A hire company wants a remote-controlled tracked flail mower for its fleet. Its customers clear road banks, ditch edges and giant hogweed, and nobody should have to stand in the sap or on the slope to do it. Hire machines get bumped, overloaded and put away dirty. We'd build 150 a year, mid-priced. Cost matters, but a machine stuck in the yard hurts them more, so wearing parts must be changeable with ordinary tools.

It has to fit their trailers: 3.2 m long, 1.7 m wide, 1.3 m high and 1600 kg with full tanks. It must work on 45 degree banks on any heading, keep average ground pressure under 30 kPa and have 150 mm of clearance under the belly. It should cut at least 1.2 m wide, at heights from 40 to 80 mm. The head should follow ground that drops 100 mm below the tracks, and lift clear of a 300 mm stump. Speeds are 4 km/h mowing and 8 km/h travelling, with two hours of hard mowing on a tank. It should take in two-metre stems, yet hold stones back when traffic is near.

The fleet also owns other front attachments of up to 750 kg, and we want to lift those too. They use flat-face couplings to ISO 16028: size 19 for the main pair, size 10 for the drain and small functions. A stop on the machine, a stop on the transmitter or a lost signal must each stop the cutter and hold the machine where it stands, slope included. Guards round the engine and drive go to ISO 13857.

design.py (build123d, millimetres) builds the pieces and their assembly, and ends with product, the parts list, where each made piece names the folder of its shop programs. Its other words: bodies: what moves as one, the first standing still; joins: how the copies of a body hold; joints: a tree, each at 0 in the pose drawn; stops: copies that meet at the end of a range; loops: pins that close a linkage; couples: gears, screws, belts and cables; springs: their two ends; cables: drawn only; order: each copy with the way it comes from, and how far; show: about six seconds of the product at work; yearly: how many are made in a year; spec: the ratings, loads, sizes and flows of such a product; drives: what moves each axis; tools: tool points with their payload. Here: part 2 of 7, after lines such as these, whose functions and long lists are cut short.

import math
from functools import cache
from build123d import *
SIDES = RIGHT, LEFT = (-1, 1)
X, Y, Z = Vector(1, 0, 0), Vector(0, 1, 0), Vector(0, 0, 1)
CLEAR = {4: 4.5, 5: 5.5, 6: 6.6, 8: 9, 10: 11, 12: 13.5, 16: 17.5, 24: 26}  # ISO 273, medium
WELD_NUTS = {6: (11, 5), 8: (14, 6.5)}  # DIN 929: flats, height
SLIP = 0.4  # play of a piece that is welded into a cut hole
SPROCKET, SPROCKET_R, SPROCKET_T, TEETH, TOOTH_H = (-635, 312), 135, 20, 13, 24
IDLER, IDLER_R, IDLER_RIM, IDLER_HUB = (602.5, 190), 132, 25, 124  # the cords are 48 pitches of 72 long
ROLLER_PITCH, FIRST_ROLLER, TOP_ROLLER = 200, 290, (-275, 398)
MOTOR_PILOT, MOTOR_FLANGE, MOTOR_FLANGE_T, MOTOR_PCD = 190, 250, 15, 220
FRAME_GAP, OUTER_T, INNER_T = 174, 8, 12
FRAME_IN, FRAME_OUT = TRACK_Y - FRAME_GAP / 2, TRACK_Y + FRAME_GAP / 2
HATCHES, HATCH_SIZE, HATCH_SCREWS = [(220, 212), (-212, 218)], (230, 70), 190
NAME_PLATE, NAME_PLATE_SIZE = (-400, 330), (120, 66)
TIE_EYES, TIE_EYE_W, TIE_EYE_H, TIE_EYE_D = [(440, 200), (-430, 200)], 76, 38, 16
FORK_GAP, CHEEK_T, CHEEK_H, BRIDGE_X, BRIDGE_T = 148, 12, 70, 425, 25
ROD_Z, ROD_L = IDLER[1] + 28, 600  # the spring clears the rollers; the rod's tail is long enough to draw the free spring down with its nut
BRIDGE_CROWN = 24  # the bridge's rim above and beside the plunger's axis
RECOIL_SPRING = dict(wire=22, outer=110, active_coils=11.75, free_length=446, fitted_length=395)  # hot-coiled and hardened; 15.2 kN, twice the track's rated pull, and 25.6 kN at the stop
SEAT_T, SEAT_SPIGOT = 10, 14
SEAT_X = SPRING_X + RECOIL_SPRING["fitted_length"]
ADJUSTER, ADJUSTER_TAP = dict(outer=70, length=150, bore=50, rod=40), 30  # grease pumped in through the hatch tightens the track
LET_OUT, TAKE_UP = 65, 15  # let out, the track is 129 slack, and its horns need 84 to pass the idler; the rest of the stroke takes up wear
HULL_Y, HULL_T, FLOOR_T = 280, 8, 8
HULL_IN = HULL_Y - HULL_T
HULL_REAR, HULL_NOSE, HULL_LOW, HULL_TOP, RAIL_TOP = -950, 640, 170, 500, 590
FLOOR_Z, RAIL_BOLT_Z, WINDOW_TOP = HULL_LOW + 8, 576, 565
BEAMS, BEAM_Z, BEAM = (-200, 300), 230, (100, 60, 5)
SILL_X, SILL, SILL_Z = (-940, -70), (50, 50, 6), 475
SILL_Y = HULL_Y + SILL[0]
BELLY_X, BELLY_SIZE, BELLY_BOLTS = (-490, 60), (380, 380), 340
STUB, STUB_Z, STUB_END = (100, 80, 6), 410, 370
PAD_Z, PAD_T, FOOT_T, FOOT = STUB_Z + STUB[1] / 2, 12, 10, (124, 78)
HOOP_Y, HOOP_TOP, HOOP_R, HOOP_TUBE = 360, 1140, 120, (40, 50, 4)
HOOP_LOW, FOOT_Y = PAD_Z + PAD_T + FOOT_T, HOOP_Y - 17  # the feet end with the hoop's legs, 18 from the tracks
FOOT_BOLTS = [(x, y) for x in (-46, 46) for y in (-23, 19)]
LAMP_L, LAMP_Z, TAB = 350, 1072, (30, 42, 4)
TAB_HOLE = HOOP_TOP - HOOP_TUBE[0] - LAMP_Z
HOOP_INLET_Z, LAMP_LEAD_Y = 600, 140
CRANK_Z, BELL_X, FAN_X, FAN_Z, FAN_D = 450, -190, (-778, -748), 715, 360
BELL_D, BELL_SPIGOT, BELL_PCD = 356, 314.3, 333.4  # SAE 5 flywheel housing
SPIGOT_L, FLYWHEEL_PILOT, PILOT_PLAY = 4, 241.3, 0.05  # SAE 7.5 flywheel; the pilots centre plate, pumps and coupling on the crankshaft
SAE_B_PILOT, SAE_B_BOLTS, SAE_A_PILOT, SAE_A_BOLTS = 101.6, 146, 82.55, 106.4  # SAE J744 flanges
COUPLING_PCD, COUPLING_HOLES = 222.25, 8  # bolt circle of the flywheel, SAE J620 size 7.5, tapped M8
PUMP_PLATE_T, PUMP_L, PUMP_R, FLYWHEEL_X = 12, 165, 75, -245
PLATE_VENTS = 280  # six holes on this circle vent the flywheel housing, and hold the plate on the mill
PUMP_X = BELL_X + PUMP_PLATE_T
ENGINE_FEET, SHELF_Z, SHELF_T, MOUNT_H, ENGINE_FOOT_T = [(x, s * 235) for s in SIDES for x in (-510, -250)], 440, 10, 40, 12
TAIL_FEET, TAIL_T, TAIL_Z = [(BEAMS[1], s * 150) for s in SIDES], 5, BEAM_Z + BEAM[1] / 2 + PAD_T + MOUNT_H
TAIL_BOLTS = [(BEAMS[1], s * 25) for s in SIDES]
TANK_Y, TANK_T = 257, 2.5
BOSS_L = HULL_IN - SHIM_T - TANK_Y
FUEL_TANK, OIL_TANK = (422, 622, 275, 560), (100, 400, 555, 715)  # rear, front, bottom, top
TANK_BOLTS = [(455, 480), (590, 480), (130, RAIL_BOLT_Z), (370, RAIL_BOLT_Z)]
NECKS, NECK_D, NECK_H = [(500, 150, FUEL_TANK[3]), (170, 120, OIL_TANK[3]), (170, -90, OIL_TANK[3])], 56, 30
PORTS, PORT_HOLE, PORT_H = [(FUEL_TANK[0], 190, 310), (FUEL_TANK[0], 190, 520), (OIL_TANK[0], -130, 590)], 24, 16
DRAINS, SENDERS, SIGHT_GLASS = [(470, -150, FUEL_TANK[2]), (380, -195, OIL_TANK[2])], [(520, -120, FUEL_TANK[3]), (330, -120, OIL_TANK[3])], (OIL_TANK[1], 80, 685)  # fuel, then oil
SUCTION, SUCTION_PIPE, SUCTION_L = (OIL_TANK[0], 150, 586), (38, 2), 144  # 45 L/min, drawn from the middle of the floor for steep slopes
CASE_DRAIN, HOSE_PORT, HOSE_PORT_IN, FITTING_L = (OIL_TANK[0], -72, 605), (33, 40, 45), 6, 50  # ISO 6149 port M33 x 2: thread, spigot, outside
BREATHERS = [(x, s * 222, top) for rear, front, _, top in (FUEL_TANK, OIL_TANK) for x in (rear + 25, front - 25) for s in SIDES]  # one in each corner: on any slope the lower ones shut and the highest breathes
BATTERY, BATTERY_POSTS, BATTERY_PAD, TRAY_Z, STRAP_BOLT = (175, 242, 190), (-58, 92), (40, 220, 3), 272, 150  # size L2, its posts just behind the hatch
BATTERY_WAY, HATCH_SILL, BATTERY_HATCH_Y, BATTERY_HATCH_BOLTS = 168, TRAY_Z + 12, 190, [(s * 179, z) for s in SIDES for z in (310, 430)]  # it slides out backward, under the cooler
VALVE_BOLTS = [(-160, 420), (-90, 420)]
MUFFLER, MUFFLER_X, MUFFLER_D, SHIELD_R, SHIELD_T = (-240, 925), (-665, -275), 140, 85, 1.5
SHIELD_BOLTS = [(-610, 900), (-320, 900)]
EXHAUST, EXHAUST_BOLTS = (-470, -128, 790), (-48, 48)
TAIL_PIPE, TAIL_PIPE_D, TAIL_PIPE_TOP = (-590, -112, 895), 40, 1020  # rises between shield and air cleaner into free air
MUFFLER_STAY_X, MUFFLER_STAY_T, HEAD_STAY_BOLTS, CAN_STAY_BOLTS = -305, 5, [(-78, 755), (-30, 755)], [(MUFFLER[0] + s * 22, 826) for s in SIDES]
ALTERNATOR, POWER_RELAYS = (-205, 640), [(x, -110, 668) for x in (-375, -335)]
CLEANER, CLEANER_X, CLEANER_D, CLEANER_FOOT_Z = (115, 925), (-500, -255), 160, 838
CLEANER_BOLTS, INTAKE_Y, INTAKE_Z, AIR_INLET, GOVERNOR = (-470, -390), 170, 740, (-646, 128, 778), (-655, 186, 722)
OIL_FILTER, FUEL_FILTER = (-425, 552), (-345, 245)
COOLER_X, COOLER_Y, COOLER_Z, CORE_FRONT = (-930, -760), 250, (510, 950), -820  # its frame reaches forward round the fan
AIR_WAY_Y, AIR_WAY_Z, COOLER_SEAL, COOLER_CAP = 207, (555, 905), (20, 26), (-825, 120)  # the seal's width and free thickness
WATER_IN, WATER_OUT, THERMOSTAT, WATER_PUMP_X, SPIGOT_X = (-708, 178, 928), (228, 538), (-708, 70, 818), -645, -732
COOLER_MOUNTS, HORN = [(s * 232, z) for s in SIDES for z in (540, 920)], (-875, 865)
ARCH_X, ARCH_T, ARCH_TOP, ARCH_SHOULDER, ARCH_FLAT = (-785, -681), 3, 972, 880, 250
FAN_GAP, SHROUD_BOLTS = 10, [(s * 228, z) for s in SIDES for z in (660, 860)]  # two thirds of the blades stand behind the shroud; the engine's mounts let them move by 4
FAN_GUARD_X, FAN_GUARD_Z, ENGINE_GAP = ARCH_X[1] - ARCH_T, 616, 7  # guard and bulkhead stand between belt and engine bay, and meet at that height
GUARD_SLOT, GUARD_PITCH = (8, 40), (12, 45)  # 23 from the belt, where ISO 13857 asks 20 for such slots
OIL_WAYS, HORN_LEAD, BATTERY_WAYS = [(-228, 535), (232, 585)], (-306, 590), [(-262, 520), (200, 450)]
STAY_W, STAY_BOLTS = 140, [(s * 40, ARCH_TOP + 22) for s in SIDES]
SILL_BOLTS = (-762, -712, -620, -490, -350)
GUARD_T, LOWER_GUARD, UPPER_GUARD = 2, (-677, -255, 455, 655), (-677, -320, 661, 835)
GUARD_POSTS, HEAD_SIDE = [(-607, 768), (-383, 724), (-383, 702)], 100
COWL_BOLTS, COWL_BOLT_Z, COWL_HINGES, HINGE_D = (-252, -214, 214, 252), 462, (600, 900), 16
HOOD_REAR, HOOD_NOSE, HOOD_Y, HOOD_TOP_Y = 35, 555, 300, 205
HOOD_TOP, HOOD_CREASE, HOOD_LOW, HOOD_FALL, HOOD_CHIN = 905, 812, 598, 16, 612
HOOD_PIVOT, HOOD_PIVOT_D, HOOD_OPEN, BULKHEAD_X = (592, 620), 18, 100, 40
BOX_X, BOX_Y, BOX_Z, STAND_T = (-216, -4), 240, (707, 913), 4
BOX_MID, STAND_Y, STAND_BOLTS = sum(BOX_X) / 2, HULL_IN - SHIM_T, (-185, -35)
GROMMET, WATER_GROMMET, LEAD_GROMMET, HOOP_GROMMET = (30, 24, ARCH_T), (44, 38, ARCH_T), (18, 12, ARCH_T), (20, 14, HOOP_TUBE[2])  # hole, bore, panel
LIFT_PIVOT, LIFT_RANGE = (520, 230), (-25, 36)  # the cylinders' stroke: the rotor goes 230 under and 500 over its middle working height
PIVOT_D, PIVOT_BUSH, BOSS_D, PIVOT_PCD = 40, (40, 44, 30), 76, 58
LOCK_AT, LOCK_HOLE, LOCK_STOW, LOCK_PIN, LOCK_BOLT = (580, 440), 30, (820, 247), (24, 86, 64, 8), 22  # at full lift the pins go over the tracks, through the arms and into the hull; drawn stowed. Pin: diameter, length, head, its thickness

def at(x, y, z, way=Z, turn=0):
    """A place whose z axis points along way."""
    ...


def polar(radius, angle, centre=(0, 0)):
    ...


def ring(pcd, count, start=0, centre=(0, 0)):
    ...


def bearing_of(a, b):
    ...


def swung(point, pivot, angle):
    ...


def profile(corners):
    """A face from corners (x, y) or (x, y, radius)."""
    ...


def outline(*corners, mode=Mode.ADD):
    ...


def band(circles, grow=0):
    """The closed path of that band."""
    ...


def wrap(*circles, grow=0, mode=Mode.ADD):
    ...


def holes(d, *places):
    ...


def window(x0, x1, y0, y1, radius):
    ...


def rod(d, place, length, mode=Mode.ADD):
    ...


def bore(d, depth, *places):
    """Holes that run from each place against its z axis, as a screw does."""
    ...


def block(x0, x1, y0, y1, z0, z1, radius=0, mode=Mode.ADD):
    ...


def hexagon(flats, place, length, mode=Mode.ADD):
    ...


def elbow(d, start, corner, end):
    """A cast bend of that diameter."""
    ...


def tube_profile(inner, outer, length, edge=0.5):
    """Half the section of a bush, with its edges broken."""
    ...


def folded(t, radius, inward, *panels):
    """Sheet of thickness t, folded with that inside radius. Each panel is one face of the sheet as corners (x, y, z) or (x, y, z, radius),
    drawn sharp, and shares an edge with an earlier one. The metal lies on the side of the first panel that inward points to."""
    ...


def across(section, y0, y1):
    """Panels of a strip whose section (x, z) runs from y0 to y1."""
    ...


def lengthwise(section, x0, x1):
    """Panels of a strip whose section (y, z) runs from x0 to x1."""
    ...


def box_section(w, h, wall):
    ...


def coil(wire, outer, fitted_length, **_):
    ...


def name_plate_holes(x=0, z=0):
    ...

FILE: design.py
def make_fork_bridge():
    half, edge, axis = FORK_GAP / 2, CHEEK_H / 2 - 3, ROD_Z - IDLER[1]
    with BuildPart() as bridge:
        with BuildSketch(Plane.YZ):
            outline((-half, -edge, 2), (half, -edge, 2), (half, edge, 2), (BRIDGE_CROWN, axis + BRIDGE_CROWN, 20), (-BRIDGE_CROWN, axis + BRIDGE_CROWN, 20), (-half, edge, 2))
            holes(24, (0, axis))
        extrude(amount=BRIDGE_T)
    return bridge.part


def make_spring_seat():
    rim, spigot, hole = RECOIL_SPRING["outer"] / 2, RECOIL_SPRING["outer"] / 2 - RECOIL_SPRING["wire"] - 1, 12.5
    with BuildPart() as seat:
        with BuildSketch(Plane.XZ):
            outline((hole, -SEAT_SPIGOT), (spigot - 2, -SEAT_SPIGOT), (spigot, 2 - SEAT_SPIGOT), (spigot, 0), (rim, 0), (rim, SEAT_T - 1), (rim - 1, SEAT_T), (hole, SEAT_T))
        revolve(axis=Axis.Z)
    return seat.part


def make_recoil_spring():
    return coil(**RECOIL_SPRING)


CHAMBER, PISTON_L = ADJUSTER_TAP + 10, 20


def make_adjuster_barrel():
    """A grease cylinder; its filling and release valve points along x."""
    r, length, end = ADJUSTER["outer"] / 2, ADJUSTER["length"], CHAMBER + LET_OUT + TAKE_UP + PISTON_L
    with BuildPart() as barrel:
        with BuildSketch(Plane.XZ):
            outline((12, 0), (r - 1, 0), (r, 1), (r, length - 2), (r - 2, length), (ADJUSTER["rod"] / 2 + 0.05, length), (ADJUSTER["rod"] / 2 + 0.05, end), (ADJUSTER["bore"] / 2, end), (ADJUSTER["bore"] / 2, CHAMBER),
                    (0, CHAMBER), (0, ADJUSTER_TAP + 2), (12, ADJUSTER_TAP + 2))
        revolve(axis=Axis.Z)
        hexagon(19, at(r - 4, 0, CHAMBER, X), 26)
        rod(6.5, at(r + 22, 0, CHAMBER, X), 12)
    return barrel.part


PLUNGER_END = BRIDGE_X - SEAT_X - SEAT_T


def make_adjuster_plunger():
    rear, piston, r = CHAMBER + LET_OUT, ADJUSTER["bore"] / 2 - 0.05, ADJUSTER["rod"] / 2
    with BuildPart() as plunger:
        with BuildSketch(Plane.XZ):
            outline((0, rear), (piston, rear), (piston, rear + PISTON_L), (r, rear + PISTON_L), (r, PLUNGER_END), (12, PLUNGER_END), (12, PLUNGER_END + BRIDGE_T - 2), (10, PLUNGER_END + BRIDGE_T), (0, PLUNGER_END + BRIDGE_T))
        revolve(axis=Axis.Z)
    return plunger.part


def make_tensioner_hatch():
    with BuildPart() as hatch:
        with BuildSketch():
            SlotOverall(*HATCH_SIZE)
            holes(CLEAR[8], *[(s * HATCH_SCREWS / 2, 0) for s in SIDES])
        extrude(amount=3)
    return hatch.part


def make_name_plate():
    with BuildPart() as plate:
        with BuildSketch():
            RectangleRounded(*NAME_PLATE_SIZE, 4)
            holes(CLEAR[5], *name_plate_holes())
        extrude(amount=1)
    return plate.part


def make_tie_down_eye():
    half = TIE_EYE_W / 2
    with BuildPart() as eye:
        with BuildLine(Plane.XZ):
            FilletPolyline((-half, 0), (-half, TIE_EYE_H), (half, TIE_EYE_H), (half, 0), radius=2 * TIE_EYE_D)
        with BuildSketch():
            with Locations((-half, 0)):
                Circle(TIE_EYE_D / 2)
        sweep()
    return eye.part


# ---------------------------------------------------------------- hull and hoop

def hood_z(x, z_rear):
    return z_rear - (x - HOOD_REAR) * math.tan(math.radians(HOOD_FALL))


def make_hull_side():
    stop = swung((HOOD_CHIN, hood_z(HOOD_CHIN, HOOD_CREASE)), HOOD_PIVOT, -HOOD_OPEN)[1]  # the open hood rests here
    px, pz = HOOD_PIVOT
    with BuildPart() as plate:
        with BuildSketch(Plane.XZ):
            outline((HULL_REAR, HULL_TOP, 4), (HULL_REAR, 236, 20), (HULL_REAR + 66, HULL_LOW, 20), (HULL_NOSE - 70, HULL_LOW, 20), (HULL_NOSE, 240, 20), (HULL_NOSE, 570, 10), (px + 36, stop, 4),
                    (px + 15, stop, 3), (px + 15, pz + 15, 14), (px - 15, pz + 15, 14), (px - 30, RAIL_TOP, 10), (BOX_X[0], RAIL_TOP, 8), (BOX_X[0] - 12, HULL_TOP, 10))
            window(-190, -30, HULL_TOP + 5, WINDOW_TOP, 8)
            window(20, 410, HULL_TOP - 10, WINDOW_TOP, 8)
            holes(MOTOR_PILOT + 10, SPROCKET)
            holes(40, TOP_ROLLER)  # way to the top roller's bolt
            holes(BOSS_D + SLIP, LIFT_PIVOT)
            with Locations(*[(x, BEAM_Z) for x in BEAMS]):
                RectangleRounded(BEAM[0] + SLIP, BEAM[1] + SLIP, 2 * BEAM[2], mode=Mode.SUBTRACT)
            holes(CLEAR[8], *TANK_BOLTS, *VALVE_BOLTS, *[(x, RAIL_BOLT_Z) for x in STAND_BOLTS])
            holes(8, HOOD_PIVOT)
            holes(LOCK_HOLE, LOCK_AT)
        extrude(amount=HULL_T / 2, both=True)
    return plate.part


def belly_bolts(x=0):
    return [(x + u * BELLY_BOLTS / 2, v * BELLY_BOLTS / 2) for u in SIDES for v in SIDES]


def make_hull_floor():
    section = [(HULL_REAR, HULL_TOP), (HULL_REAR, 246), (HULL_REAR + 68, FLOOR_Z), (HULL_NOSE - 74, FLOOR_Z), (HULL_NOSE - 6, 246), (HULL_NOSE - 6, HULL_TOP)]
    with BuildPart() as floor:
        add(folded(FLOOR_T, 14, X, *across(section, -HULL_IN, HULL_IN)))
        with BuildSketch(Plane.XY.offset(FLOOR_Z)):
            with Locations(*[(x, 0) for x in BELLY_X]):
                RectangleRounded(300, 300, 30)
        extrude(amount=FLOOR_T, mode=Mode.SUBTRACT)
        bore(8, FLOOR_T, *[at(*p, FLOOR_Z, -Z) for x in BELLY_X for p in belly_bolts(x)])
        bore(50, FLOOR_T, *[at(x, y, FLOOR_Z, -Z) for x, y, _ in DRAINS])  # under the tanks' drain plugs
        with BuildSketch(Plane.YZ.offset(HULL_REAR)):
            outline((-BATTERY_WAY, HATCH_SILL, 10), (BATTERY_WAY, HATCH_SILL, 10), (BATTERY_WAY, HULL_TOP), (-BATTERY_WAY, HULL_TOP))
        extrude(amount=FLOOR_T, mode=Mode.SUBTRACT)
        bore(8, FLOOR_T, *[at(HULL_REAR, y, COWL_BOLT_Z, -X) for y in COWL_BOLTS])
        bore(6, FLOOR_T, *[at(HULL_REAR, *p, -X) for p in BATTERY_HATCH_BOLTS])
    return floor.part


def make_belly_guard():
    with BuildPart() as guard:
        with BuildSketch():
            RectangleRounded(*BELLY_SIZE, 20)
            holes(CLEAR[8], *belly_bolts())
            holes(20, (0, 0))  # drain
        extrude(amount=4)
    return guard.part


def make_cross_beam():
    with BuildPart() as beam:
        with BuildSketch(Plane.XZ):
            box_section(*BEAM)
        extrude(amount=FRAME_IN - INNER_T, both=True)
    return beam.part


def make_sill():
    with BuildPart() as sill:
        with BuildSketch(Plane.YZ.offset(SILL_X[0])):
            box_section(*SILL)
        extrude(amount=SILL_X[1] - SILL_X[0])
        bore(6, SILL[2], *[at(x, SILL[0] / 2, 0, Y) for x in SILL_BOLTS])
    return sill.part


def make_engine_shelf():
    reach = HULL_IN - ENGINE_FEET[-1][1]
    with BuildPart() as shelf:
        with BuildSketch():
            outline((-45, reach), (-32, -36, 15), (32, -36, 15), (45, reach))
            holes(10, (0, 0))
        extrude(amount=-SHELF_T)
    return shelf.part


def make_battery_tray():
    half = BATTERY[0] / 2 + 0.5
    with BuildPart() as tray:
        add(folded(4, 4, -Z, *across([(-half, 0), (half, 0), (half, 28)], -HULL_IN, HULL_IN)))
        bore(CLEAR[8], 4, *[at(0, s * STRAP_BOLT, 0) for s in SIDES])
    return tray.part


def make_battery_hatch():
    with BuildPart() as hatch:
        with BuildSketch(Plane.YZ):
            with Locations((0, (TRAY_Z + HULL_TOP) / 2 + 1)):
                RectangleRounded(2 * BATTERY_HATCH_Y, HULL_TOP - TRAY_Z + 6, 8)
            holes(CLEAR[6], *BATTERY_HATCH_BOLTS)
        extrude(amount=-3)
    return hatch.part


def make_mount_pad():
    with BuildPart() as pad:
        with BuildSketch():
            Circle(32)
            holes(10, (0, 0))
        extrude(amount=PAD_T)
    return pad.part


def make_weld_nut(d):
    flats, height = WELD_NUTS[d]
    with BuildPart() as nut:
        hexagon(flats, Pos(), height)
        bore(d, height, at(0, 0, height))
    return nut.part


def make_hoop_stub():
    with BuildPart() as stub:
        with BuildSketch(Plane.XZ):
            box_section(*STUB)
        extrude(amount=(STUB_END - HULL_Y) / 2, both=True)
    return stub.part


def foot_plate(t, hole):
    x, y = FOOT[0] / 2, FOOT[1] / 2
    with BuildPart() as plate:
        with BuildSketch():
            outline((-x, -y, 6), (x, -y, 6), (x, y, 20), (-x, y, 20))
            holes(hole, *FOOT_BOLTS)
            holes(16, (0, HOOP_Y - FOOT_Y))  # vent and cable way
        extrude(amount=t)
    return plate.part


def make_hoop_pad():
    return foot_plate(PAD_T, 10)


def make_hoop_foot():
    return foot_plate(FOOT_T, CLEAR[10])


def make_hoop_gusset():
    with BuildPart() as gusset:
        with BuildSketch(Plane.XZ):
            outline((-52, 0), (52, 0), (48, 45, 20), (20, 100, 6), (-20, 100, 6), (-48, 45, 20))
        extrude(amount=3, both=True)
    return gusset.part


def make_roll_hoop():
    depth, width, wall = HOOP_TUBE
    top = HOOP_TOP - depth / 2
    with BuildPart() as hoop:
        with BuildLine(Plane.YZ):
            FilletPolyline((-HOOP_Y, HOOP_LOW), (-HOOP_Y, top), (HOOP_Y, top), (HOOP_Y, HOOP_LOW), radius=HOOP_R)
        with BuildSketch(Plane((0, -HOOP_Y, HOOP_LOW))):
            box_section(width, depth, wall)
        sweep()
        bore(HOOP_GROMMET[0], wall, at(-width / 2, HOOP_Y, HOOP_INLET_Z, -X), at(0, LAMP_LEAD_Y, HOOP_TOP - depth, -Z))  # cable ways
    return hoop.part


def make_tab():
    """A weld-on eye: it stands on z = 0, its hole runs along y."""
    with BuildPart() as tab:
        with BuildSketch(Plane.XZ):
            outline((-TAB[0] / 2, 0), (TAB[0] / 2, 0), (TAB[0] / 2, TAB[1], 14), (-TAB[0] / 2, TAB[1], 14))
            holes(CLEAR[8], (0, TAB_HOLE))
        extrude(amount=TAB[2] / 2, both=True)
    return tab.part


def make_work_lamp():
    with BuildPart() as lamp:
        with BuildSketch(Plane.XZ):
            outline((-18, -17, 4), (24, -20, 3), (24, 20, 3), (-18, 17, 4))
            with Locations((-17, -9), (-17, 9)):
                Rectangle(10, 4, mode=Mode.SUBTRACT)  # cooling ribs
        extrude(amount=LAMP_L / 2, both=True)
        block(21, 25, -LAMP_L / 2 + 12, LAMP_L / 2 - 12, -14, 14, mode=Mode.SUBTRACT)
        bore(8, 16, *[at(0, s * LAMP_L / 2, 0, Y * s) for s in SIDES])
    return lamp.part


def make_aerial():
    """A low dome on the box's lid."""
    with BuildPart() as aerial:
        with BuildSketch(Plane.XZ):
            outline((0, -13), (11, -13), (11, 0), (20, 0), (18, 24, 10), (0, 24))
        revolve(axis=Axis.Z)
    return aerial.part


# ---------------------------------------------------------------- engine, pumps and tanks

BELL_BOLTS = ring(BELL_PCD, 8, 22.5, (0, CRANK_Z))
COUPLING_BOLTS = ring(COUPLING_PCD, COUPLING_HOLES, 45, (0, CRANK_Z))
FAN_BELT_X, CRANK_PULLEY_R, FAN_PULLEY_R, ALTERNATOR_PULLEY_R, FAN_NECK_R = -712, 60, 52, 32, 24
ALTERNATOR_PIVOT, ALTERNATOR_CLAMP = (-165, 582), (-215, 712)
TIMING_CASE = [(0, CRANK_Z, 95), (135, 600, 62), (THERMOSTAT[1], 765, 22), (0, FAN_Z + 5, 60), (-40, 680, 55)]
FUEL_FILTER_BOLTS = [(FUEL_FILTER[0] + s * 56, 700) for s in SIDES]
AIR_BEND = (AIR_INLET[0], *CLEANER)
AIR_NECK = at(*AIR_INLET, Vector(AIR_BEND) - Vector(AIR_INLET))


def make_engine():
    with BuildPart() as engine:
        with BuildSketch(Plane.YZ.offset(-670)):  # crankcase and cylinder block
            outline((-125, 340), (125, 340), (150, 420, 30), (150, 500, 30), (110, 560, 20), (110, 680), (-110, 680), (-110, 560, 20), (-150, 500, 30), (-150, 420, 30))
        extrude(amount=380)
        block(-650, -320, -115, 115, 225, 360, 18)  # deep sump for slopes
        block(-662, -305, -HEAD_SIDE, HEAD_SIDE, 670, 785, 6)  # cylinder head
        block(-650, -320, -75, 62, 770, 838, 16)  # rocker cover
        rod(42, at(-590, -10, 830), 24)  # oil filler
        with BuildSketch(Plane.YZ.offset(-702)):  # timing case and water pump
            wrap(*TIMING_CASE)
        extrude(amount=34)
        rod(BELL_D, at(-292, 0, CRANK_Z, X), BELL_X + 292)  # flywheel housing
        block(-570, -400, -155, -95, 700, 752, 14)  # exhaust manifold
        rod(56, at(*EXHAUST[:2], 740), EXHAUST[2] - 740)
        block(EXHAUST[0] - 62, EXHAUST[0] + 62, EXHAUST[1] - 28, EXHAUST[1] + 28, EXHAUST[2] - 18, EXHAUST[2])
        block(-670, -276, 95, INTAKE_Y, 680, 770, 8)  # intake manifold, with its inlet neck
        rod(44, AIR_NECK * Pos(0, 0, -14), 14)
        bore(36, 40, AIR_NECK)
        elbow(32, (-650, THERMOSTAT[1], 765), (*THERMOSTAT[:2], 765), THERMOSTAT)  # coolant outlet and inlet
        elbow(32, (-612, 100, WATER_OUT[1]), (-612, *WATER_OUT), (WATER_PUMP_X, *WATER_OUT))
        block(-672, -490, 105, 205, 555, 665, 10)  # injection pump with its stop solenoid
        rod(44, at(-495, 170, 625, X), 55)
        for x in (-620, -580, -540):
            rod(16, at(x, 188, 660), 40)
        rod(34, at(*GOVERNOR, -Z), 62)  # governor actuator
        rod(116, at(-690, *ALTERNATOR, X), 125)  # alternator: it swings on its lower ear to tighten the belt
        with BuildSketch(Plane.YZ.offset(-690)):
            for ear in (ALTERNATOR_PIVOT, ALTERNATOR_CLAMP):
                wrap((*ALTERNATOR, 40), (*ear, 13))
        extrude(amount=14)
        block(-676, -640, ALTERNATOR_PIVOT[0] - 13, -100, ALTERNATOR_PIVOT[1] - 13, ALTERNATOR_PIVOT[1] + 13)
        with BuildSketch(Plane.YZ.offset(-695)):  # slotted strap that clamps its upper ear
            wrap((ALTERNATOR_CLAMP[0] - 20, ALTERNATOR_CLAMP[1], 12), (-40, ALTERNATOR_CLAMP[1], 12))
            with Locations(ALTERNATOR_CLAMP):
                SlotOverall(50, CLEAR[8], mode=Mode.SUBTRACT)
        extrude(amount=5)
        for x, ear in ((-690, ALTERNATOR_PIVOT), (-695, ALTERNATOR_CLAMP)):
            hexagon(13, at(x, *ear, -X), 6)
        bore(17.1, 60, at(-690, *ALTERNATOR, -X))
        rod(84, at(-455, -182, 560, X), 185)  # starter
        rod(48, at(-410, -200, 615, X), 110)
        block(-300, -262, -185, -100, 510, 590)
        rod(60, at(OIL_FILTER[0], 100, OIL_FILTER[1], Y), 150)  # oil filter on its stand
        rod(84, at(OIL_FILTER[0], 235, OIL_FILTER[1], Y), 108)
        for x, y in ENGINE_FEET:
            block(x - 30, x + 30, min(y * 1.11, y * 0.6), max(y * 1.11, y * 0.6), SHELF_Z + MOUNT_H, SHELF_Z + MOUNT_H + ENGINE_FOOT_T)
        rod(30, at(-760, 0, FAN_Z, X), 60)  # the fan's spindle
        bore(BELL_SPIGOT, BELL_X + 286, at(BELL_X, 0, CRANK_Z, X))
        bore(50.1, 420, at(-286, 0, CRANK_Z, X))
        bore(10, 22, *[at(BELL_X, y, z, X) for y, z in BELL_BOLTS])
        bore(CLEAR[10], ENGINE_FOOT_T, *[at(x, y, SHELF_Z + MOUNT_H + ENGINE_FOOT_T) for x, y in ENGINE_FEET])
        bore(8, 16, *ENGINE_TAPS)
    return engine.part


ENGINE_TAPS = [*[at(EXHAUST[0] + x, *EXHAUST[1:]) for x in EXHAUST_BOLTS], *[at(x, INTAKE_Y, INTAKE_Z, Y) for x in CLEANER_BOLTS],
               *[at(x, INTAKE_Y, z, Y) for x, z in FUEL_FILTER_BOLTS], *[at(x, -HEAD_SIDE, z, -Y) for x, z in GUARD_POSTS],
               *[at(MUFFLER_STAY_X, *p, X) for p in HEAD_STAY_BOLTS], *[at(*p, -Y) for p in POWER_RELAYS]]


def make_crankshaft():
    """With its flywheel and belt pulley; the axis is x."""
    with BuildPart() as crank:
        with BuildSketch():
            outline((FAN_BELT_X - 12, 0), (FAN_BELT_X - 12, CRANK_PULLEY_R + 8), (FAN_BELT_X - 5, CRANK_PULLEY_R + 8), (FAN_BELT_X - 5, CRANK_PULLEY_R), (FAN_BELT_X + 5, CRANK_PULLEY_R), (FAN_BELT_X + 5, CRANK_PULLEY_R + 8),
                    (-702.2, CRANK_PULLEY_R + 8), (-702.2, 25), (-285.8, 25), (-285.8, 148), (FLYWHEEL_X + 5, 148), (FLYWHEEL_X + 5, FLYWHEEL_PILOT / 2), (FLYWHEEL_X, FLYWHEEL_PILOT / 2), (FLYWHEEL_X, 0))
        revolve(axis=Axis.X)
        bore(8, 16, *[at(FLYWHEEL_X, y, z - CRANK_Z, X) for y, z in COUPLING_BOLTS])
    return crank.part


def make_fan():
    rear, front = FAN_X
    with BuildPart() as fan:
        with BuildSketch():
            outline((rear, 0), (rear, 62), (front, 62), (front, FAN_NECK_R), (FAN_BELT_X - 10, FAN_NECK_R), (FAN_BELT_X - 10, FAN_PULLEY_R + 8), (FAN_BELT_X - 5, FAN_PULLEY_R + 8), (FAN_BELT_X - 5, FAN_PULLEY_R), (FAN_BELT_X + 5, FAN_PULLEY_R),
                    (FAN_BELT_X + 5, FAN_PULLEY_R + 8), (-702.2, FAN_PULLEY_R + 8), (-702.2, 15.05), (-760.2, 15.05), (-760.2, 0))
        revolve(axis=Axis.X)
        blade = Solid.extrude(profile([(-24, 52), (24, 52), (32, FAN_D / 2 - 6, 14), (-32, FAN_D / 2 - 6, 14)]), Z * 3)
        add([blade.moved(Rot(360 * k / 7, 0, 0) * Pos((rear + front) / 2, 0, 0) * Rot(0, 65, 0) * Pos(0, 0, -1.5)) for k in range(7)])
    return fan.part


def make_alternator_pulley():
    """With its shaft; the axis is x."""
    x, r = FAN_BELT_X, ALTERNATOR_PULLEY_R
    with BuildPart() as pulley:
        with BuildSketch():
            outline((x - 8, 0), (x - 8, r + 8), (x - 5, r + 8), (x - 5, r), (x + 5, r), (x + 5, r + 8), (x + 8, r + 8), (x + 8, 15), (-690.2, 15), (-690.2, 8.5), (-630.2, 8.5), (-630.2, 0))
        revolve(axis=Axis.X)
    return pulley.part


def make_engine_mount():
    """Its steel bell meets the cup after 2 of sideways travel."""
    with BuildPart() as mount:
        with BuildSketch(Plane.XZ):
            outline((0, -10), (5, -10), (5, 0), (25, 0), (25, 30), (20, 30), (20, MOUNT_H - 4), (27, MOUNT_H - 4), (27, 14), (30, 14), (30, MOUNT_H, 3), (5, MOUNT_H), (5, MOUNT_H - 14), (0, MOUNT_H - 14))
        revolve(axis=Axis.Z)
    return mount.part


def make_power_relay():
    """It hangs by its tab, which lies on z = 0."""
    with BuildPart() as relay:
        block(-10, 10, -16, 10, 0, 3)
        block(-16, 16, -56, -14, 0, 32, 2)
        bore(CLEAR[8], 3, at(0, 0, 3))
    return relay.part


def make_fan_belt():
    pulleys = (0, CRANK_Z, CRANK_PULLEY_R), (0, FAN_Z, FAN_PULLEY_R), (*ALTERNATOR, ALTERNATOR_PULLEY_R)
    with BuildPart() as belt:
        with BuildSketch(Plane.YZ.offset(FAN_BELT_X)):
            wrap(*pulleys, grow=8)
            wrap(*pulleys, mode=Mode.SUBTRACT)
        extrude(amount=4.8, both=True)
    return belt.part


def spline(grow):
    """SAE B, 13 teeth 16/32"""
    outline(*[polar(r + grow, 360 * (k + part) / 13) for k in range(13) for r, part in ((9.4, -0.32), (11, -0.14), (11, 0.14), (9.4, 0.32))])


def make_coupling():
    r = (FLYWHEEL_PILOT - PILOT_PLAY) / 2
    with BuildPart() as coupling:
        with BuildSketch(Plane.XZ):
            outline((0, 0), (r - 0.5, 0), (r, 0.5), (r, 8), (88, 8), (80, 32), (32, 32), (32, 46), (0, 46))
        revolve(axis=Axis.Z)
        with BuildSketch():
            spline(0.03)
        extrude(amount=46, mode=Mode.SUBTRACT)
        bore(CLEAR[8], 8, *[at(y, z - CRANK_Z, 8) for y, z in COUPLING_BOLTS])
    return coupling.part


def make_pump_plate():
    rim, spigot, seat = BELL_D / 2 + 2, (BELL_SPIGOT - PILOT_PLAY) / 2, (SAE_B_PILOT + PILOT_PLAY) / 2
    with BuildPart() as plate:
        with BuildSketch(Plane.XZ):
            outline((seat, -SPIGOT_L), (spigot - 1, -SPIGOT_L), (spigot, 1 - SPIGOT_L), (spigot, 0), (rim, 0), (rim, PUMP_PLATE_T), (seat + 1, PUMP_PLATE_T), (seat, PUMP_PLATE_T - 1))
        revolve(axis=Axis.Z)
        bore(CLEAR[10], PUMP_PLATE_T, *[at(x, y, PUMP_PLATE_T) for x, y in ring(BELL_PCD, 8, 22.5)])
        bore(12, PUMP_PLATE_T + SPIGOT_L, *[at(x, y, PUMP_PLATE_T) for x, y in ring(SAE_B_BOLTS, 2)])
        bore(CLEAR[6], PUMP_PLATE_T + SPIGOT_L, *[at(x, y, PUMP_PLATE_T) for x, y in ring(PLATE_VENTS, 6)])
    return plate.part


def pump_flange(plane, bolts, pilot, t):
    add(Solid.extrude(plane * Face(band([(-bolts / 2, 0, 15), (0, -4, pilot / 2 + 5), (bolts / 2, 0, 15), (0, 4, pilot / 2 + 5)])), plane.z_dir * t))


PUMP_PORTS = [(-93, -88, 462, Vector(6, -6, 2)), (-38, -88, 462, Vector(4, -6, 2)), (60, -110, 400, -Z), (110, -110, 400, -Z), (210, 110, 400, -Z), (250, 110, 400, -Z), (-88, SUCTION[1], 400, Z),
              (-70, -80, 400, -Z), (-70, 80, 400, -Z), (-125, CASE_DRAIN[1], 495, Z), (125, -80, 470, -X)]  # head, right track, left track, charge inlet, two case inlets, case outlet, charge pressure


def make_piston_pumps():
    """The head pump and the two track pumps in tandem; the axis is x, the flange's face at x = 0."""
    with BuildPart() as pumps:
        rod(SAE_B_PILOT, at(-9.5, 0, 0, X), 10)
        for k in range(3):
            x = k * PUMP_L
            pump_flange(Plane.YZ.offset(x), SAE_B_BOLTS, SAE_B_PILOT, 14)
            rod(104, at(x + 10, 0, 0, X), 40)
            block(x + 45, x + PUMP_L, -58, 58, -PUMP_R, 62, 7)
            block(x + 60, x + 125, -34, 34, 55, 88, 4)  # servo valve with its two solenoids
            rod(34, at(x + 92, -85, 70, Y), 170)
        rod(130, at(3 * PUMP_L - 14, 0, 0, X), 14)
        for x, y, z, way in PUMP_PORTS:  # elbows
            rod(26, at(x - PUMP_X, 0, z - CRANK_Z, Y * y), abs(y))
            hexagon(32, at(x - PUMP_X, y, z - CRANK_Z, way) * Pos(0, 0, -16), 32)
        bore(80.4, 60.4, *[at(k * PUMP_L + 59.8, 0, 0, -X) for k in range(3)])
        bore(25.1, 3 * PUMP_L - 30, at(-9.5, 0, 0, -X))
        bore(SAE_A_PILOT, 7, at(3 * PUMP_L, 0, 0, X))
        bore(CLEAR[12], 14, *[at(14, y, z, X) for y, z in ring(SAE_B_BOLTS, 2)])
        bore(10, 18, *[at(3 * PUMP_L, y, z, X) for y, z in ring(SAE_A_BOLTS, 2)], *[at(x - PUMP_X, y, -PUMP_R, -Z) for x, y in TAIL_BOLTS])
    return pumps.part


def make_pump_shaft():
    with BuildPart() as shaft:
        rod(25, at(-18, 0, 0, X), 3 * PUMP_L - 22)
        for k in range(3):
            rod(80, at(k * PUMP_L + 60, 0, 0, X), 60)  # cylinder blocks
        with BuildSketch(Plane.YZ.offset(-17)):
            spline(0)
        extrude(amount=-38)
    return shaft.part


def make_gear_pump():
    with BuildPart() as pump:
        rod(SAE_A_PILOT - 0.05, at(-6, 0, 0, X), 7)
        pump_flange(Plane.YZ, SAE_A_BOLTS, SAE_A_PILOT, 12)
        block(10, 82, -38, 38, -52, 52, 12)
        hexagon(27, at(48, -52, 30, Y), 104)
        bore(CLEAR[10], 12, *[at(12, y, z, X) for y, z in ring(SAE_A_BOLTS, 2)])
    return pump.part


def make_pump_support():
    top = CRANK_Z - PUMP_R - TAIL_T
    with BuildPart() as support:
        add(folded(TAIL_T, 8, Z, *lengthwise([(-185, TAIL_Z), (-108, TAIL_Z), (-62, top), (62, top), (108, TAIL_Z), (185, TAIL_Z)], BEAMS[1] - 30, BEAMS[1] + 30)))
        bore(CLEAR[10], TAIL_T, *[at(x, y, TAIL_Z + TAIL_T) for x, y in TAIL_FEET], *[at(x, y, top + TAIL_T) for x, y in TAIL_BOLTS])
    return support.part


VALVE_PORTS = [(-10, y, z) for y in (-252, -212) for z in (406, 429, 452, 475)] + [(-200, -252, 406), (-200, -212, 406)]
VALVE_RETURN, SOLENOIDS = (-170, -240, 497), [(x, y) for x in (-135, -95) for y in (20, 60)] + [(-55, 40)]


def make_valve_block():
    """Lift, float, flap, brake and unloading valves; it stands on its bolting face, y = 0."""
    with BuildPart() as valves:
        block(-185, -25, 0, 80, 395, 485, 3)
        for x, y in SOLENOIDS:
            rod(34, at(x, y, 480), 62)
            rod(16, at(x, y, 540), 14)
        hexagon(24, Pos(0, HULL_IN, 0) * at(*VALVE_RETURN, -Z), 14)
        for x, y, z in VALVE_PORTS:
            hexagon(19, at(x, y + HULL_IN, z, X * (-105 - x)), 16)
        bore(8, 16, *[at(x, 0, z, -Y) for x, z in VALVE_BOLTS])
    return valves.part


def make_battery_pad():
    with BuildPart() as pad:
        with BuildSketch():
            RectangleRounded(*BATTERY_PAD[:2], 5)
        extrude(amount=BATTERY_PAD[2])
    return pad.part


def make_battery():
    length, width, height = BATTERY
    with BuildPart() as battery:
        block(-length / 2, length / 2, -width / 2, width / 2, 0, height, 4)
        for s in SIDES:
            rod(18, at(BATTERY_POSTS[0], s * BATTERY_POSTS[1], height - 1), 19)
    return battery.part


def make_terminal_fuse():
    """Clamped on the battery's plus post."""
    with BuildPart() as fuse:
        block(-15, 15, -15, 62, 0, 17, 3)
        bore(18, 17, at(0, 0, 17))
        block(-1, 1, -15, 0, 0, 17, mode=Mode.SUBTRACT)
    return fuse.part


def make_battery_strap():
    half, top = BATTERY[1] / 2 + 0.3, BATTERY[2] + BATTERY_PAD[2] - 0.6  # it squeezes the pad
    with BuildPart() as strap:
        add(folded(2, 2, Z, *lengthwise([(-STRAP_BOLT - 15, 0), (-half, 0), (-half, top), (half, top), (half, 0), (STRAP_BOLT + 15, 0)], -20, 20)))
        bore(CLEAR[8], 2, *[at(0, s * STRAP_BOLT, 2) for s in SIDES])
    return strap.part


def make_fuel_tank_shell():
    rear, front, low, top = FUEL_TANK
    wall = lambda y: [(front, y, low), (front, y, top), (rear, y, top, 5), (rear, y, low, 5)]
    with BuildPart() as shell:
        add(folded(TANK_T, TANK_T, -X, [(front, -TANK_Y, low), (front, TANK_Y, low), (front, TANK_Y, top), (front, -TANK_Y, top)], wall(-TANK_Y), wall(TANK_Y)))
    return shell.part

def make_fuel_tank_back():
    rear, front, low, top = FUEL_TANK
    y, end = TANK_Y - TANK_T, front - TANK_T
    wall = lambda z: [(rear, -y, z), (rear, y, z), (end, y, z, TANK_T), (end, -y, z, TANK_T)]
    with BuildPart() as back:
        add(folded(TANK_T, TANK_T, X, [(rear, -y, low), (rear, y, low), (rear, y, top), (rear, -y, top)], wall(low), wall(top)))
        bore(NECK_D + SLIP, TANK_T, at(*NECKS[0]))
        bore(PORT_HOLE + SLIP, TANK_T, *[at(*p, -X) for p in PORTS[:2]], at(*DRAINS[0], -Z), at(*SENDERS[0]), *[at(*p) for p in BREATHERS[:4]])
    return back.part


def make_oil_tank_shell():
    rear, front, low, top = OIL_TANK
    wall = lambda y: [(rear, y, low), (front, y, low), (front, y, top, 5), (rear, y, top, 5)]
    with BuildPart() as shell:
        add(folded(TANK_T, TANK_T, Z, [(rear, -TANK_Y, low), (front, -TANK_Y, low), (front, TANK_Y, low), (rear, TANK_Y, low)], wall(-TANK_Y), wall(TANK_Y)))
        bore(PORT_HOLE + SLIP, TANK_T, at(*DRAINS[1], -Z))
    return shell.part


def make_oil_tank_top():
    rear, front, low, top = OIL_TANK
    y, end = TANK_Y - TANK_T, low + TANK_T
    wall = lambda x: [(x, -y, top), (x, y, top), (x, y, end, TANK_T), (x, -y, end, TANK_T)]
    with BuildPart() as cover:
        add(folded(TANK_T, TANK_T, -Z, [(rear, -y, top), (front, -y, top), (front, y, top), (rear, y, top)], wall(rear), wall(front)))
        bore(NECK_D + SLIP, TANK_T, *[at(*p) for p in NECKS[1:]])
        bore(PORT_HOLE + SLIP, TANK_T, at(*PORTS[2], -X), at(*SENDERS[1]), at(*SIGHT_GLASS, X), *[at(*p) for p in BREATHERS[4:]])
        bore(HOSE_PORT[1] + SLIP, TANK_T, at(*SUCTION, -X), at(*CASE_DRAIN, -X))
    return cover.part


BAFFLE = (190, 140)


def make_tank_baffle():
    with BuildPart() as baffle:
        with BuildSketch(Plane.XZ):
            RectangleRounded(*BAFFLE, 8)
            holes(40, (-50, 0), (50, 0))
        extrude(amount=TANK_T / 2, both=True)
    return baffle.part


def make_tank_boss():
    with BuildPart() as boss:
        with BuildSketch(Plane.XZ):
            tube_profile(8, 22, BOSS_L)
        revolve(axis=Axis.Z)
    return boss.part


def make_tank_neck():
    with BuildPart() as neck:
        with BuildSketch(Plane.XZ):  # M42 x 2 inside
            outline((21, -6), (NECK_D / 2 - 1, -6), (NECK_D / 2, -5), (NECK_D / 2, 0), (NECK_D / 2 + 2, 0), (NECK_D / 2 + 2, NECK_H - 1), (NECK_D / 2 + 1, NECK_H), (21, NECK_H))
        revolve(axis=Axis.Z)
    return neck.part


def make_tank_port():
    with BuildPart() as port:
        with BuildSketch(Plane.XZ):  # M16 x 1.5 inside
            outline((8, -4), (PORT_HOLE / 2 - 0.5, -4), (PORT_HOLE / 2, -3.5), (PORT_HOLE / 2, 0), (15, 0), (15, PORT_H - 1), (14, PORT_H), (8, PORT_H))
        revolve(axis=Axis.Z)
    return port.part


def make_hose_port():
    hole, spigot, r = (d / 2 for d in HOSE_PORT)
    with BuildPart() as port:
        with BuildSketch(Plane.XZ):
            outline((hole, -HOSE_PORT_IN), (spigot - 0.5, -HOSE_PORT_IN), (spigot, 0.5 - HOSE_PORT_IN), (spigot, 0), (r, 0), (r, PORT_H - 1), (r - 1, PORT_H), (hole, PORT_H))
        revolve(axis=Axis.Z)
    return port.part


def make_hose_fitting(ferrule, way):
    """Swaged on its hose; the stud turns in it, and seals on an O-ring."""
    with BuildPart() as fitting:
        rod(HOSE_PORT[0], Pos(0, 0, -16), 16)
        hexagon(41, Pos(), 12)
        rod(ferrule - 10, Pos(0, 0, 12), 3)
        rod(ferrule, Pos(0, 0, 15), FITTING_L - 15)
        bore(way, FITTING_L + 16, at(0, 0, FITTING_L))
    return fitting.part


def make_breather():
    plug = port_fitting(10)
    with BuildPart() as breather:
        add(plug)
        with BuildSketch(Plane.XZ):
            outline((0, 10), (14, 10), (14, 28, 4), (0, 28))
        revolve(axis=Axis.Z)
    return breather.part


def make_suction_pipe():
    return round_tube(*SUCTION_PIPE, SUCTION_L / 2)


def port_fitting(head, probe=0):
    """Screws into a tank port; a sender's float tube reaches that far into the tank."""
    with BuildPart() as fitting:
        rod(16, Pos(0, 0, -12), 12)
        rod(22, Pos(), 3)
        hexagon(19, Pos(0, 0, 3), head - 3)
        if probe:
            rod(12, Pos(0, 0, -probe), probe)
    return fitting.part


def make_filler_cap():
    with BuildPart() as cap:
        rod(42, at(0, 0, -16), 16)
        with BuildSketch():
            Circle(34)
            holes(10, *ring(72, 8))
        extrude(amount=18)
    return cap.part


def make_return_filter():
    with BuildPart() as can:
        with BuildSketch(Plane.XZ):
            outline((0, -110), (19, -110), (19, -20), (21, -18), (21, 0), (42, 0), (42, 55, 10), (0, 55))
        revolve(axis=Axis.Z)
        hexagon(32, at(-38, 0, 25, -X), 20)
    return can.part


def make_fuel_filter():
    x, y = FUEL_FILTER
    with BuildPart() as can:
        with BuildSketch(Plane.XZ):
            outline((0, 610), (44, 610, 12), (44, 765), (47, 765), (47, 780), (40, 785), (36, 812, 8), (0, 812))
        revolve(axis=Axis.Z)
        block(-14, 14, INTAKE_Y - y + 4, -20, 778, 800)
        block(-68, 68, INTAKE_Y - y, INTAKE_Y - y + 6, 688, 712)
        block(-14, 14, INTAKE_Y - y, INTAKE_Y - y + 6, 700, 800)
        bore(CLEAR[8], 6, *[at(u - x, INTAKE_Y - y + 6, z, Y) for u, z in FUEL_FILTER_BOLTS])
    return can.part


COOLER_TAPS = [*[at(COOLER_X[0], y, z, -X) for y, z in COOLER_MOUNTS], at(HORN[0], -COOLER_Y, HORN[1], -Y)]


def make_cooler():
    """An oil core behind a water core, in one frame."""
    (rear, front), (low, top) = COOLER_X, COOLER_Z
    with BuildPart() as cooler:
        block(rear, front, -COOLER_Y, COOLER_Y, low, top, 4)
        with BuildSketch(Plane.YZ.offset(rear)):
            with Locations((0, sum(AIR_WAY_Z) / 2)):
                with GridLocations(20, 1, 21, 1):
                    Rectangle(11, AIR_WAY_Z[1] - AIR_WAY_Z[0])
        extrude(amount=front - rear, mode=Mode.SUBTRACT)
        block(rear + 45, rear + 55, -215, 215, *AIR_WAY_Z, mode=Mode.SUBTRACT)
        block(CORE_FRONT, front, -AIR_WAY_Y, AIR_WAY_Y, low + 10, AIR_WAY_Z[1], mode=Mode.SUBTRACT)
        rod(44, at(*COOLER_CAP, top - 1), 18)  # pressure cap
        elbow(32, (front, WATER_IN[1] + 24, WATER_IN[2]), (WATER_IN[0], WATER_IN[1] + 24, WATER_IN[2]), WATER_IN)
        for d, way in ((32, WATER_OUT), *[(22, way) for way in OIL_WAYS]):
            rod(d, at(front, *way, X), SPIGOT_X - front)
        bore(8, 18, *COOLER_TAPS)
        bore(6, 14, *[at(front, *p, X) for p in SHROUD_BOLTS])
    return cooler.part


def make_cooler_seal():
    """Lets the core draw only air that has passed the cowl's meshes. Drawn free: the cooler sinks into it."""
    width, thickness = COOLER_SEAL
    with BuildPart() as seal:
        with BuildSketch(Plane.YZ):
            with Locations((0, sum(AIR_WAY_Z) / 2)):
                RectangleRounded(2 * (AIR_WAY_Y + width), AIR_WAY_Z[1] - AIR_WAY_Z[0] + 2 * width, 25 + width)
            window(-AIR_WAY_Y, AIR_WAY_Y, *AIR_WAY_Z, 25)
        extrude(amount=thickness)
    return seal.part


def make_horn():
    with BuildPart() as horn:
        with BuildSketch(Plane.XZ):
            outline((0, -12), (4, -12), (4, 0), (22, 0), (26, 20), (47, 22), (47, 30), (40, 34), (18, 36), (14, 42), (0, 42))
        revolve(axis=Axis.Z)
    return horn.part


def make_muffler():
    (y, z), rear, front = MUFFLER, MUFFLER_X[0] + 4, MUFFLER_X[1] - 4
    with BuildPart() as muffler:
        rod(MUFFLER_D, at(rear, y, z, X), front - rear)
        for x in (rear, front - 3):
            rod(2 * SHIELD_R - 10, at(x, y, z, X), 3)  # rolled end caps
        with BuildLine(Plane.YZ.offset(EXHAUST[0])):
            FilletPolyline(EXHAUST[1:], (EXHAUST[1], 850), (y + 20, z - 14), radius=45)
        with BuildSketch(Plane(EXHAUST)):
            Circle(22)
        sweep()
        block(EXHAUST[0] - 62, EXHAUST[0] + 62, EXHAUST[1] - 26, EXHAUST[1] + 26, EXHAUST[2], EXHAUST[2] + 8)
        with BuildLine(Plane.YZ.offset(TAIL_PIPE[0])):  # the tail pipe leans outward at its mouth; rain leaves by a weep hole in the can
            FilletPolyline((y + 45, TAIL_PIPE[2]), TAIL_PIPE[1:], (TAIL_PIPE[1], TAIL_PIPE_TOP - 30), (TAIL_PIPE[1] - 15, TAIL_PIPE_TOP), radius=45)
        with BuildSketch(Plane((TAIL_PIPE[0], y + 45, TAIL_PIPE[2]), X, Y)):
            Circle(TAIL_PIPE_D / 2)
            holes(TAIL_PIPE_D - 4, (0, 0))
        sweep()
        block(MUFFLER_STAY_X - 12, MUFFLER_STAY_X, y - 36, y + 36, CAN_STAY_BOLTS[0][1] - 12, z - 50)  # lug for the stay
        bore(8, 12, *[at(MUFFLER_STAY_X, *p, X) for p in CAN_STAY_BOLTS])
        for x, height in SHIELD_BOLTS:
            rod(18, at(x, y - SHIELD_R + SHIELD_T, height, Y), 30)
        bore(6, 14, *[at(x, y - SHIELD_R + SHIELD_T, height, -Y) for x, height in SHIELD_BOLTS])
        bore(CLEAR[8], 8, *[at(EXHAUST[0] + x, EXHAUST[1], EXHAUST[2] + 8) for x in EXHAUST_BOLTS])
    return muffler.part


def make_muffler_stay():
    """From the cylinder head's front to the can; it gives along x as the can grows."""
    with BuildPart() as stay:
        with BuildSketch(Plane.YZ):
            wrap(*[(*p, 15) for p in (*CAN_STAY_BOLTS[::-1], *HEAD_STAY_BOLTS)])
            holes(CLEAR[8], *HEAD_STAY_BOLTS, *CAN_STAY_BOLTS)
        extrude(amount=MUFFLER_STAY_T)
    return stay.part


def make_heat_shield():
    """About the muffler's axis."""
    rear, front = MUFFLER_X
    with BuildPart() as shield:
        with BuildSketch(Plane.YZ.offset(rear)):
            Circle(SHIELD_R)
            holes(2 * (SHIELD_R - SHIELD_T), (0, 0))
            outline((-100, 0), (100, 0), (100, -100), (-100, -100), mode=Mode.SUBTRACT)
            outline((-SHIELD_R, 0), (-SHIELD_R, -72), (SHIELD_T - SHIELD_R, -72), (SHIELD_T - SHIELD_R, 0))
        extrude(amount=front - rear)
        add([Solid.make_box(8, 7, 10, Plane((x - 4, -3.5, SHIELD_R - 6))).moved(Rot(angle, 0, 0)) for x in range(rear + 20, front - 15, 14) for angle in range(-65, 72, 9)], mode=Mode.SUBTRACT)
        bore(CLEAR[6], SHIELD_T, *[at(x, -SHIELD_R, z - MUFFLER[1], -Y) for x, z in SHIELD_BOLTS])
    return shield.part


def make_air_cleaner():
    (y, z), (rear, front), r = CLEANER, CLEANER_X, CLEANER_D / 2
    with BuildPart() as cleaner:
        with BuildSketch(Plane((0, y, z))):
            outline((rear, 0), (rear, r - 28), (rear + 8, r - 24), (rear + 10, r - 8), (rear + 22, r), (rear + 66, r), (rear + 66, r + 5), (rear + 84, r + 5), (rear + 84, r - 3), (rear + 112, r - 3), (rear + 112, r + 2),
                    (rear + 134, r + 2), (rear + 134, r - 3), (front, r - 3, 14), (front, 0))
        revolve(axis=Axis((0, y, z), X))
        with BuildSketch(Plane((-295, y - 75, 0), X, -Y)):  # inlet with its rain cap
            outline((0, z - 20), (32, z - 20), (32, 972), (74, 972), (76, 992, 5), (30, 1022, 40), (0, 1022))
        revolve(axis=Axis((-295, y - 75, 0), Z))
        block(CLEANER_BOLTS[0] - 16, CLEANER_BOLTS[1] + 16, y - 20, y + 112, CLEANER_FOOT_Z, CLEANER_FOOT_Z + 8)
        block(CLEANER_BOLTS[0] + 20, CLEANER_BOLTS[1] - 20, y - 20, y + 60, CLEANER_FOOT_Z, z - 40)
        bore(CLEAR[8], 8, *[at(x, y + 98, CLEANER_FOOT_Z + 8) for x in CLEANER_BOLTS])
    return cleaner.part


def make_air_cleaner_bracket():
    rear, front = CLEANER_BOLTS[0] - 16, CLEANER_BOLTS[1] + 16
    with BuildPart() as bracket:
        add(folded(4, 5, Y, *lengthwise([(INTAKE_Y, INTAKE_Z - 16), (INTAKE_Y, CLEANER_FOOT_Z), (CLEANER[0] + 114, CLEANER_FOOT_Z)], rear, front)))
        bore(CLEAR[8], 4, *[at(x, INTAKE_Y + 4, INTAKE_Z, Y) for x in CLEANER_BOLTS])
        bore(CLEAR[8], 4, *[at(x, CLEANER[0] + 98, CLEANER_FOOT_Z) for x in CLEANER_BOLTS])
    return bracket.part


# ---------------------------------------------------------------- guards and covers

def make_fan_arch():
    y, low = SILL_Y + ARCH_T, LOWER_GUARD[2]
    with BuildPart() as arch:
        add(folded(ARCH_T, 12, Y, *lengthwise([(-y, low), (-y, ARCH_SHOULDER), (-ARCH_FLAT, ARCH_TOP), (ARCH_FLAT, ARCH_TOP), (y, ARCH_SHOULDER), (y, low)], *ARCH_X)))
        bore(CLEAR[6], ARCH_T, *[at(x, s * y, SILL_Z, Y * s) for s in SIDES for x in SILL_BOLTS[:2]])
    return arch.part


def make_cooler_stay():
    """Holds the top of the cowl frame, and with it the cooler, to the fan arch."""
    with BuildPart() as stay:
        add(folded(ARCH_T, 3, Z, *across([(ARCH_X[0] + 30, ARCH_TOP), (HULL_REAR, ARCH_TOP), (HULL_REAR, ARCH_TOP + 36)], -STAY_W / 2, STAY_W / 2)))
        bore(CLEAR[6], ARCH_T, *[at(HULL_REAR, *p, -X) for p in STAY_BOLTS])
    return stay.part


def inside_arch(low, gap=0):
    """The arch's inside, from its left foot over the top."""
    half = [(SILL_Y - gap, low), (SILL_Y - gap, ARCH_SHOULDER - 1.2 - 0.4 * gap, 12), (ARCH_FLAT - 1.4 - 0.45 * gap, ARCH_TOP - ARCH_T - gap, 12)]
    return [*half, *[(-c[0], *c[1:]) for c in half[::-1]]]


def fan_wall(corners, *ways):
    """Cut round the timing case and the alternator's swing, with round holes (place, diameter), and with slots for the fan's air wherever they leave a margin."""
    with BuildSketch() as blank:
        outline(*corners)
        for circles in (TIMING_CASE, [(*ALTERNATOR, 66), (*ALTERNATOR_PIVOT, 14)], [(*ALTERNATOR, 66), (*ALTERNATOR_CLAMP, 26)]):
            wrap(*circles, grow=ENGINE_GAP, mode=Mode.SUBTRACT)
    field, (w, h), margin = blank.face(), GUARD_SLOT, 6
    box = field.bounding_box()
    spots = [(i * GUARD_PITCH[0], z) for i in range(-27, 28) for z in range(round(box.max.Y) - h // 2 - 10, round(box.min.Y), -GUARD_PITCH[1])]
    rim = [(u * (w / 2 + margin), v * (h / 2 + margin) / 2) for u in SIDES for v in range(-2, 3)]
    clear = lambda y, z: all(field.is_inside((y + u, z + v)) and all(math.dist((y + u, z + v), p) > d / 2 + 3 for p, d in ways) for u, v in rim)
    slot = band([(0, s * (h - w) / 2, w / 2) for s in SIDES])
    openings = [slot.moved(Pos(y, z)) for y, z in spots if clear(y, z)] + [Wire.make_circle(d / 2, Plane((*p, 0))) for p, d in ways]
    with BuildPart() as wall:
        extrude(Plane.YZ * Face(field.outer_wire(), openings), ARCH_T, dir=X)
    return wall.part


def make_fan_guard():
    """The arch's front wall. It lifts off the engine with the arch, and no hose or lead goes through it."""
    return fan_wall(inside_arch(FAN_GUARD_Z))


def make_fan_bulkhead():
    """Closes the belt's room below the guard. The engine is lowered into its notch, and the hoses and leads stay in it."""
    top, y = FAN_GUARD_Z - 3, SILL_Y - 3
    half = [(y, top, 4), (y, HULL_TOP + 1, 4), (HULL_IN, HULL_TOP + 1), (HULL_IN, 400), (222, 400, 10), (222, FLOOR_Z + FLOOR_T)]  # round the travel motor
    return fan_wall([*half, *[(-c[0], *c[1:]) for c in half[::-1]]], (WATER_OUT, WATER_GROMMET[0]), *[(p, GROMMET[0]) for p in OIL_WAYS], *[(p, LEAD_GROMMET[0]) for p in (HORN_LEAD, *BATTERY_WAYS)])


def make_fan_shroud():
    """Bolted on the cooler's frame; the arch comes down round it."""
    with BuildPart() as shroud:
        with BuildSketch(Plane.YZ):
            outline(*inside_arch(HULL_TOP + 5, 5))
            holes(FAN_D + 2 * FAN_GAP, (0, FAN_Z))
            window(WATER_IN[1] - 3, WATER_IN[1] + 43, WATER_IN[2] - 18, WATER_IN[2] + 18, 2)  # it goes on over the cooler's spigots
            holes(36, WATER_OUT)
            holes(26, *OIL_WAYS)
            holes(CLEAR[6], *SHROUD_BOLTS)
            holes(LEAD_GROMMET[0], HORN_LEAD)
        extrude(amount=ARCH_T)
    return shroud.part


LOUVRE_HALF, LOUVRE_LEAN, FILTER_RIM = 55.5, 125, 60


def louvre_spans(centre, side):
    """What is cut of a slot, measured from its middle: on the left the slots stop short of the oil filter."""
    along, off = polar(math.dist(centre, OIL_FILTER), bearing_of(centre, OIL_FILTER) - LOUVRE_LEAN)
    if side == RIGHT or abs(off) >= FILTER_RIM:
        return [(-LOUVRE_HALF, LOUVRE_HALF)]
    chord = math.sqrt(FILTER_RIM ** 2 - off ** 2)
    return [(a, b) for a, b in ((-LOUVRE_HALF, min(along - chord, LOUVRE_HALF)), (max(along + chord, -LOUVRE_HALF), LOUVRE_HALF)) if b - a > 6]


def lower_guard(side):
    rear, front, low, top = LOWER_GUARD
    y, ends = side * (SILL_Y + GUARD_T), (rear + 20, front - 60)
    with BuildPart() as guard:
        add(folded(GUARD_T, 3, -Y * side, [(rear, y, low, 4), (front, y, low, 4), (front, y, top - 60, 10), (ends[1], y, top), (ends[0], y, top), (rear, y, top - 25, 6)],
                   [(ends[0], y, top), (ends[1], y, top), (ends[1], y - side * 18, top, 4), (ends[0], y - side * 18, top, 4)]))
        with BuildSketch(Plane.XZ.offset(-y)):
            for centre in [(x, 565) for x in range(rear + 61, front - 60, 27)]:
                for a, b in louvre_spans(centre, side):
                    with Locations(polar((a + b) / 2, LOUVRE_LEAN, centre)):
                        SlotCenterToCenter(b - a, 9, rotation=LOUVRE_LEAN)
            if side == LEFT:
                with Locations(OIL_FILTER):
                    Circle(49)
        extrude(amount=GUARD_T, both=True, mode=Mode.SUBTRACT)
        bore(CLEAR[6], GUARD_T, *[at(x, y, SILL_Z, Y * side) for x in SILL_BOLTS[2:]])
    return guard.part


def make_right_engine_guard():
    return lower_guard(RIGHT)


def make_left_engine_guard():
    return lower_guard(LEFT)
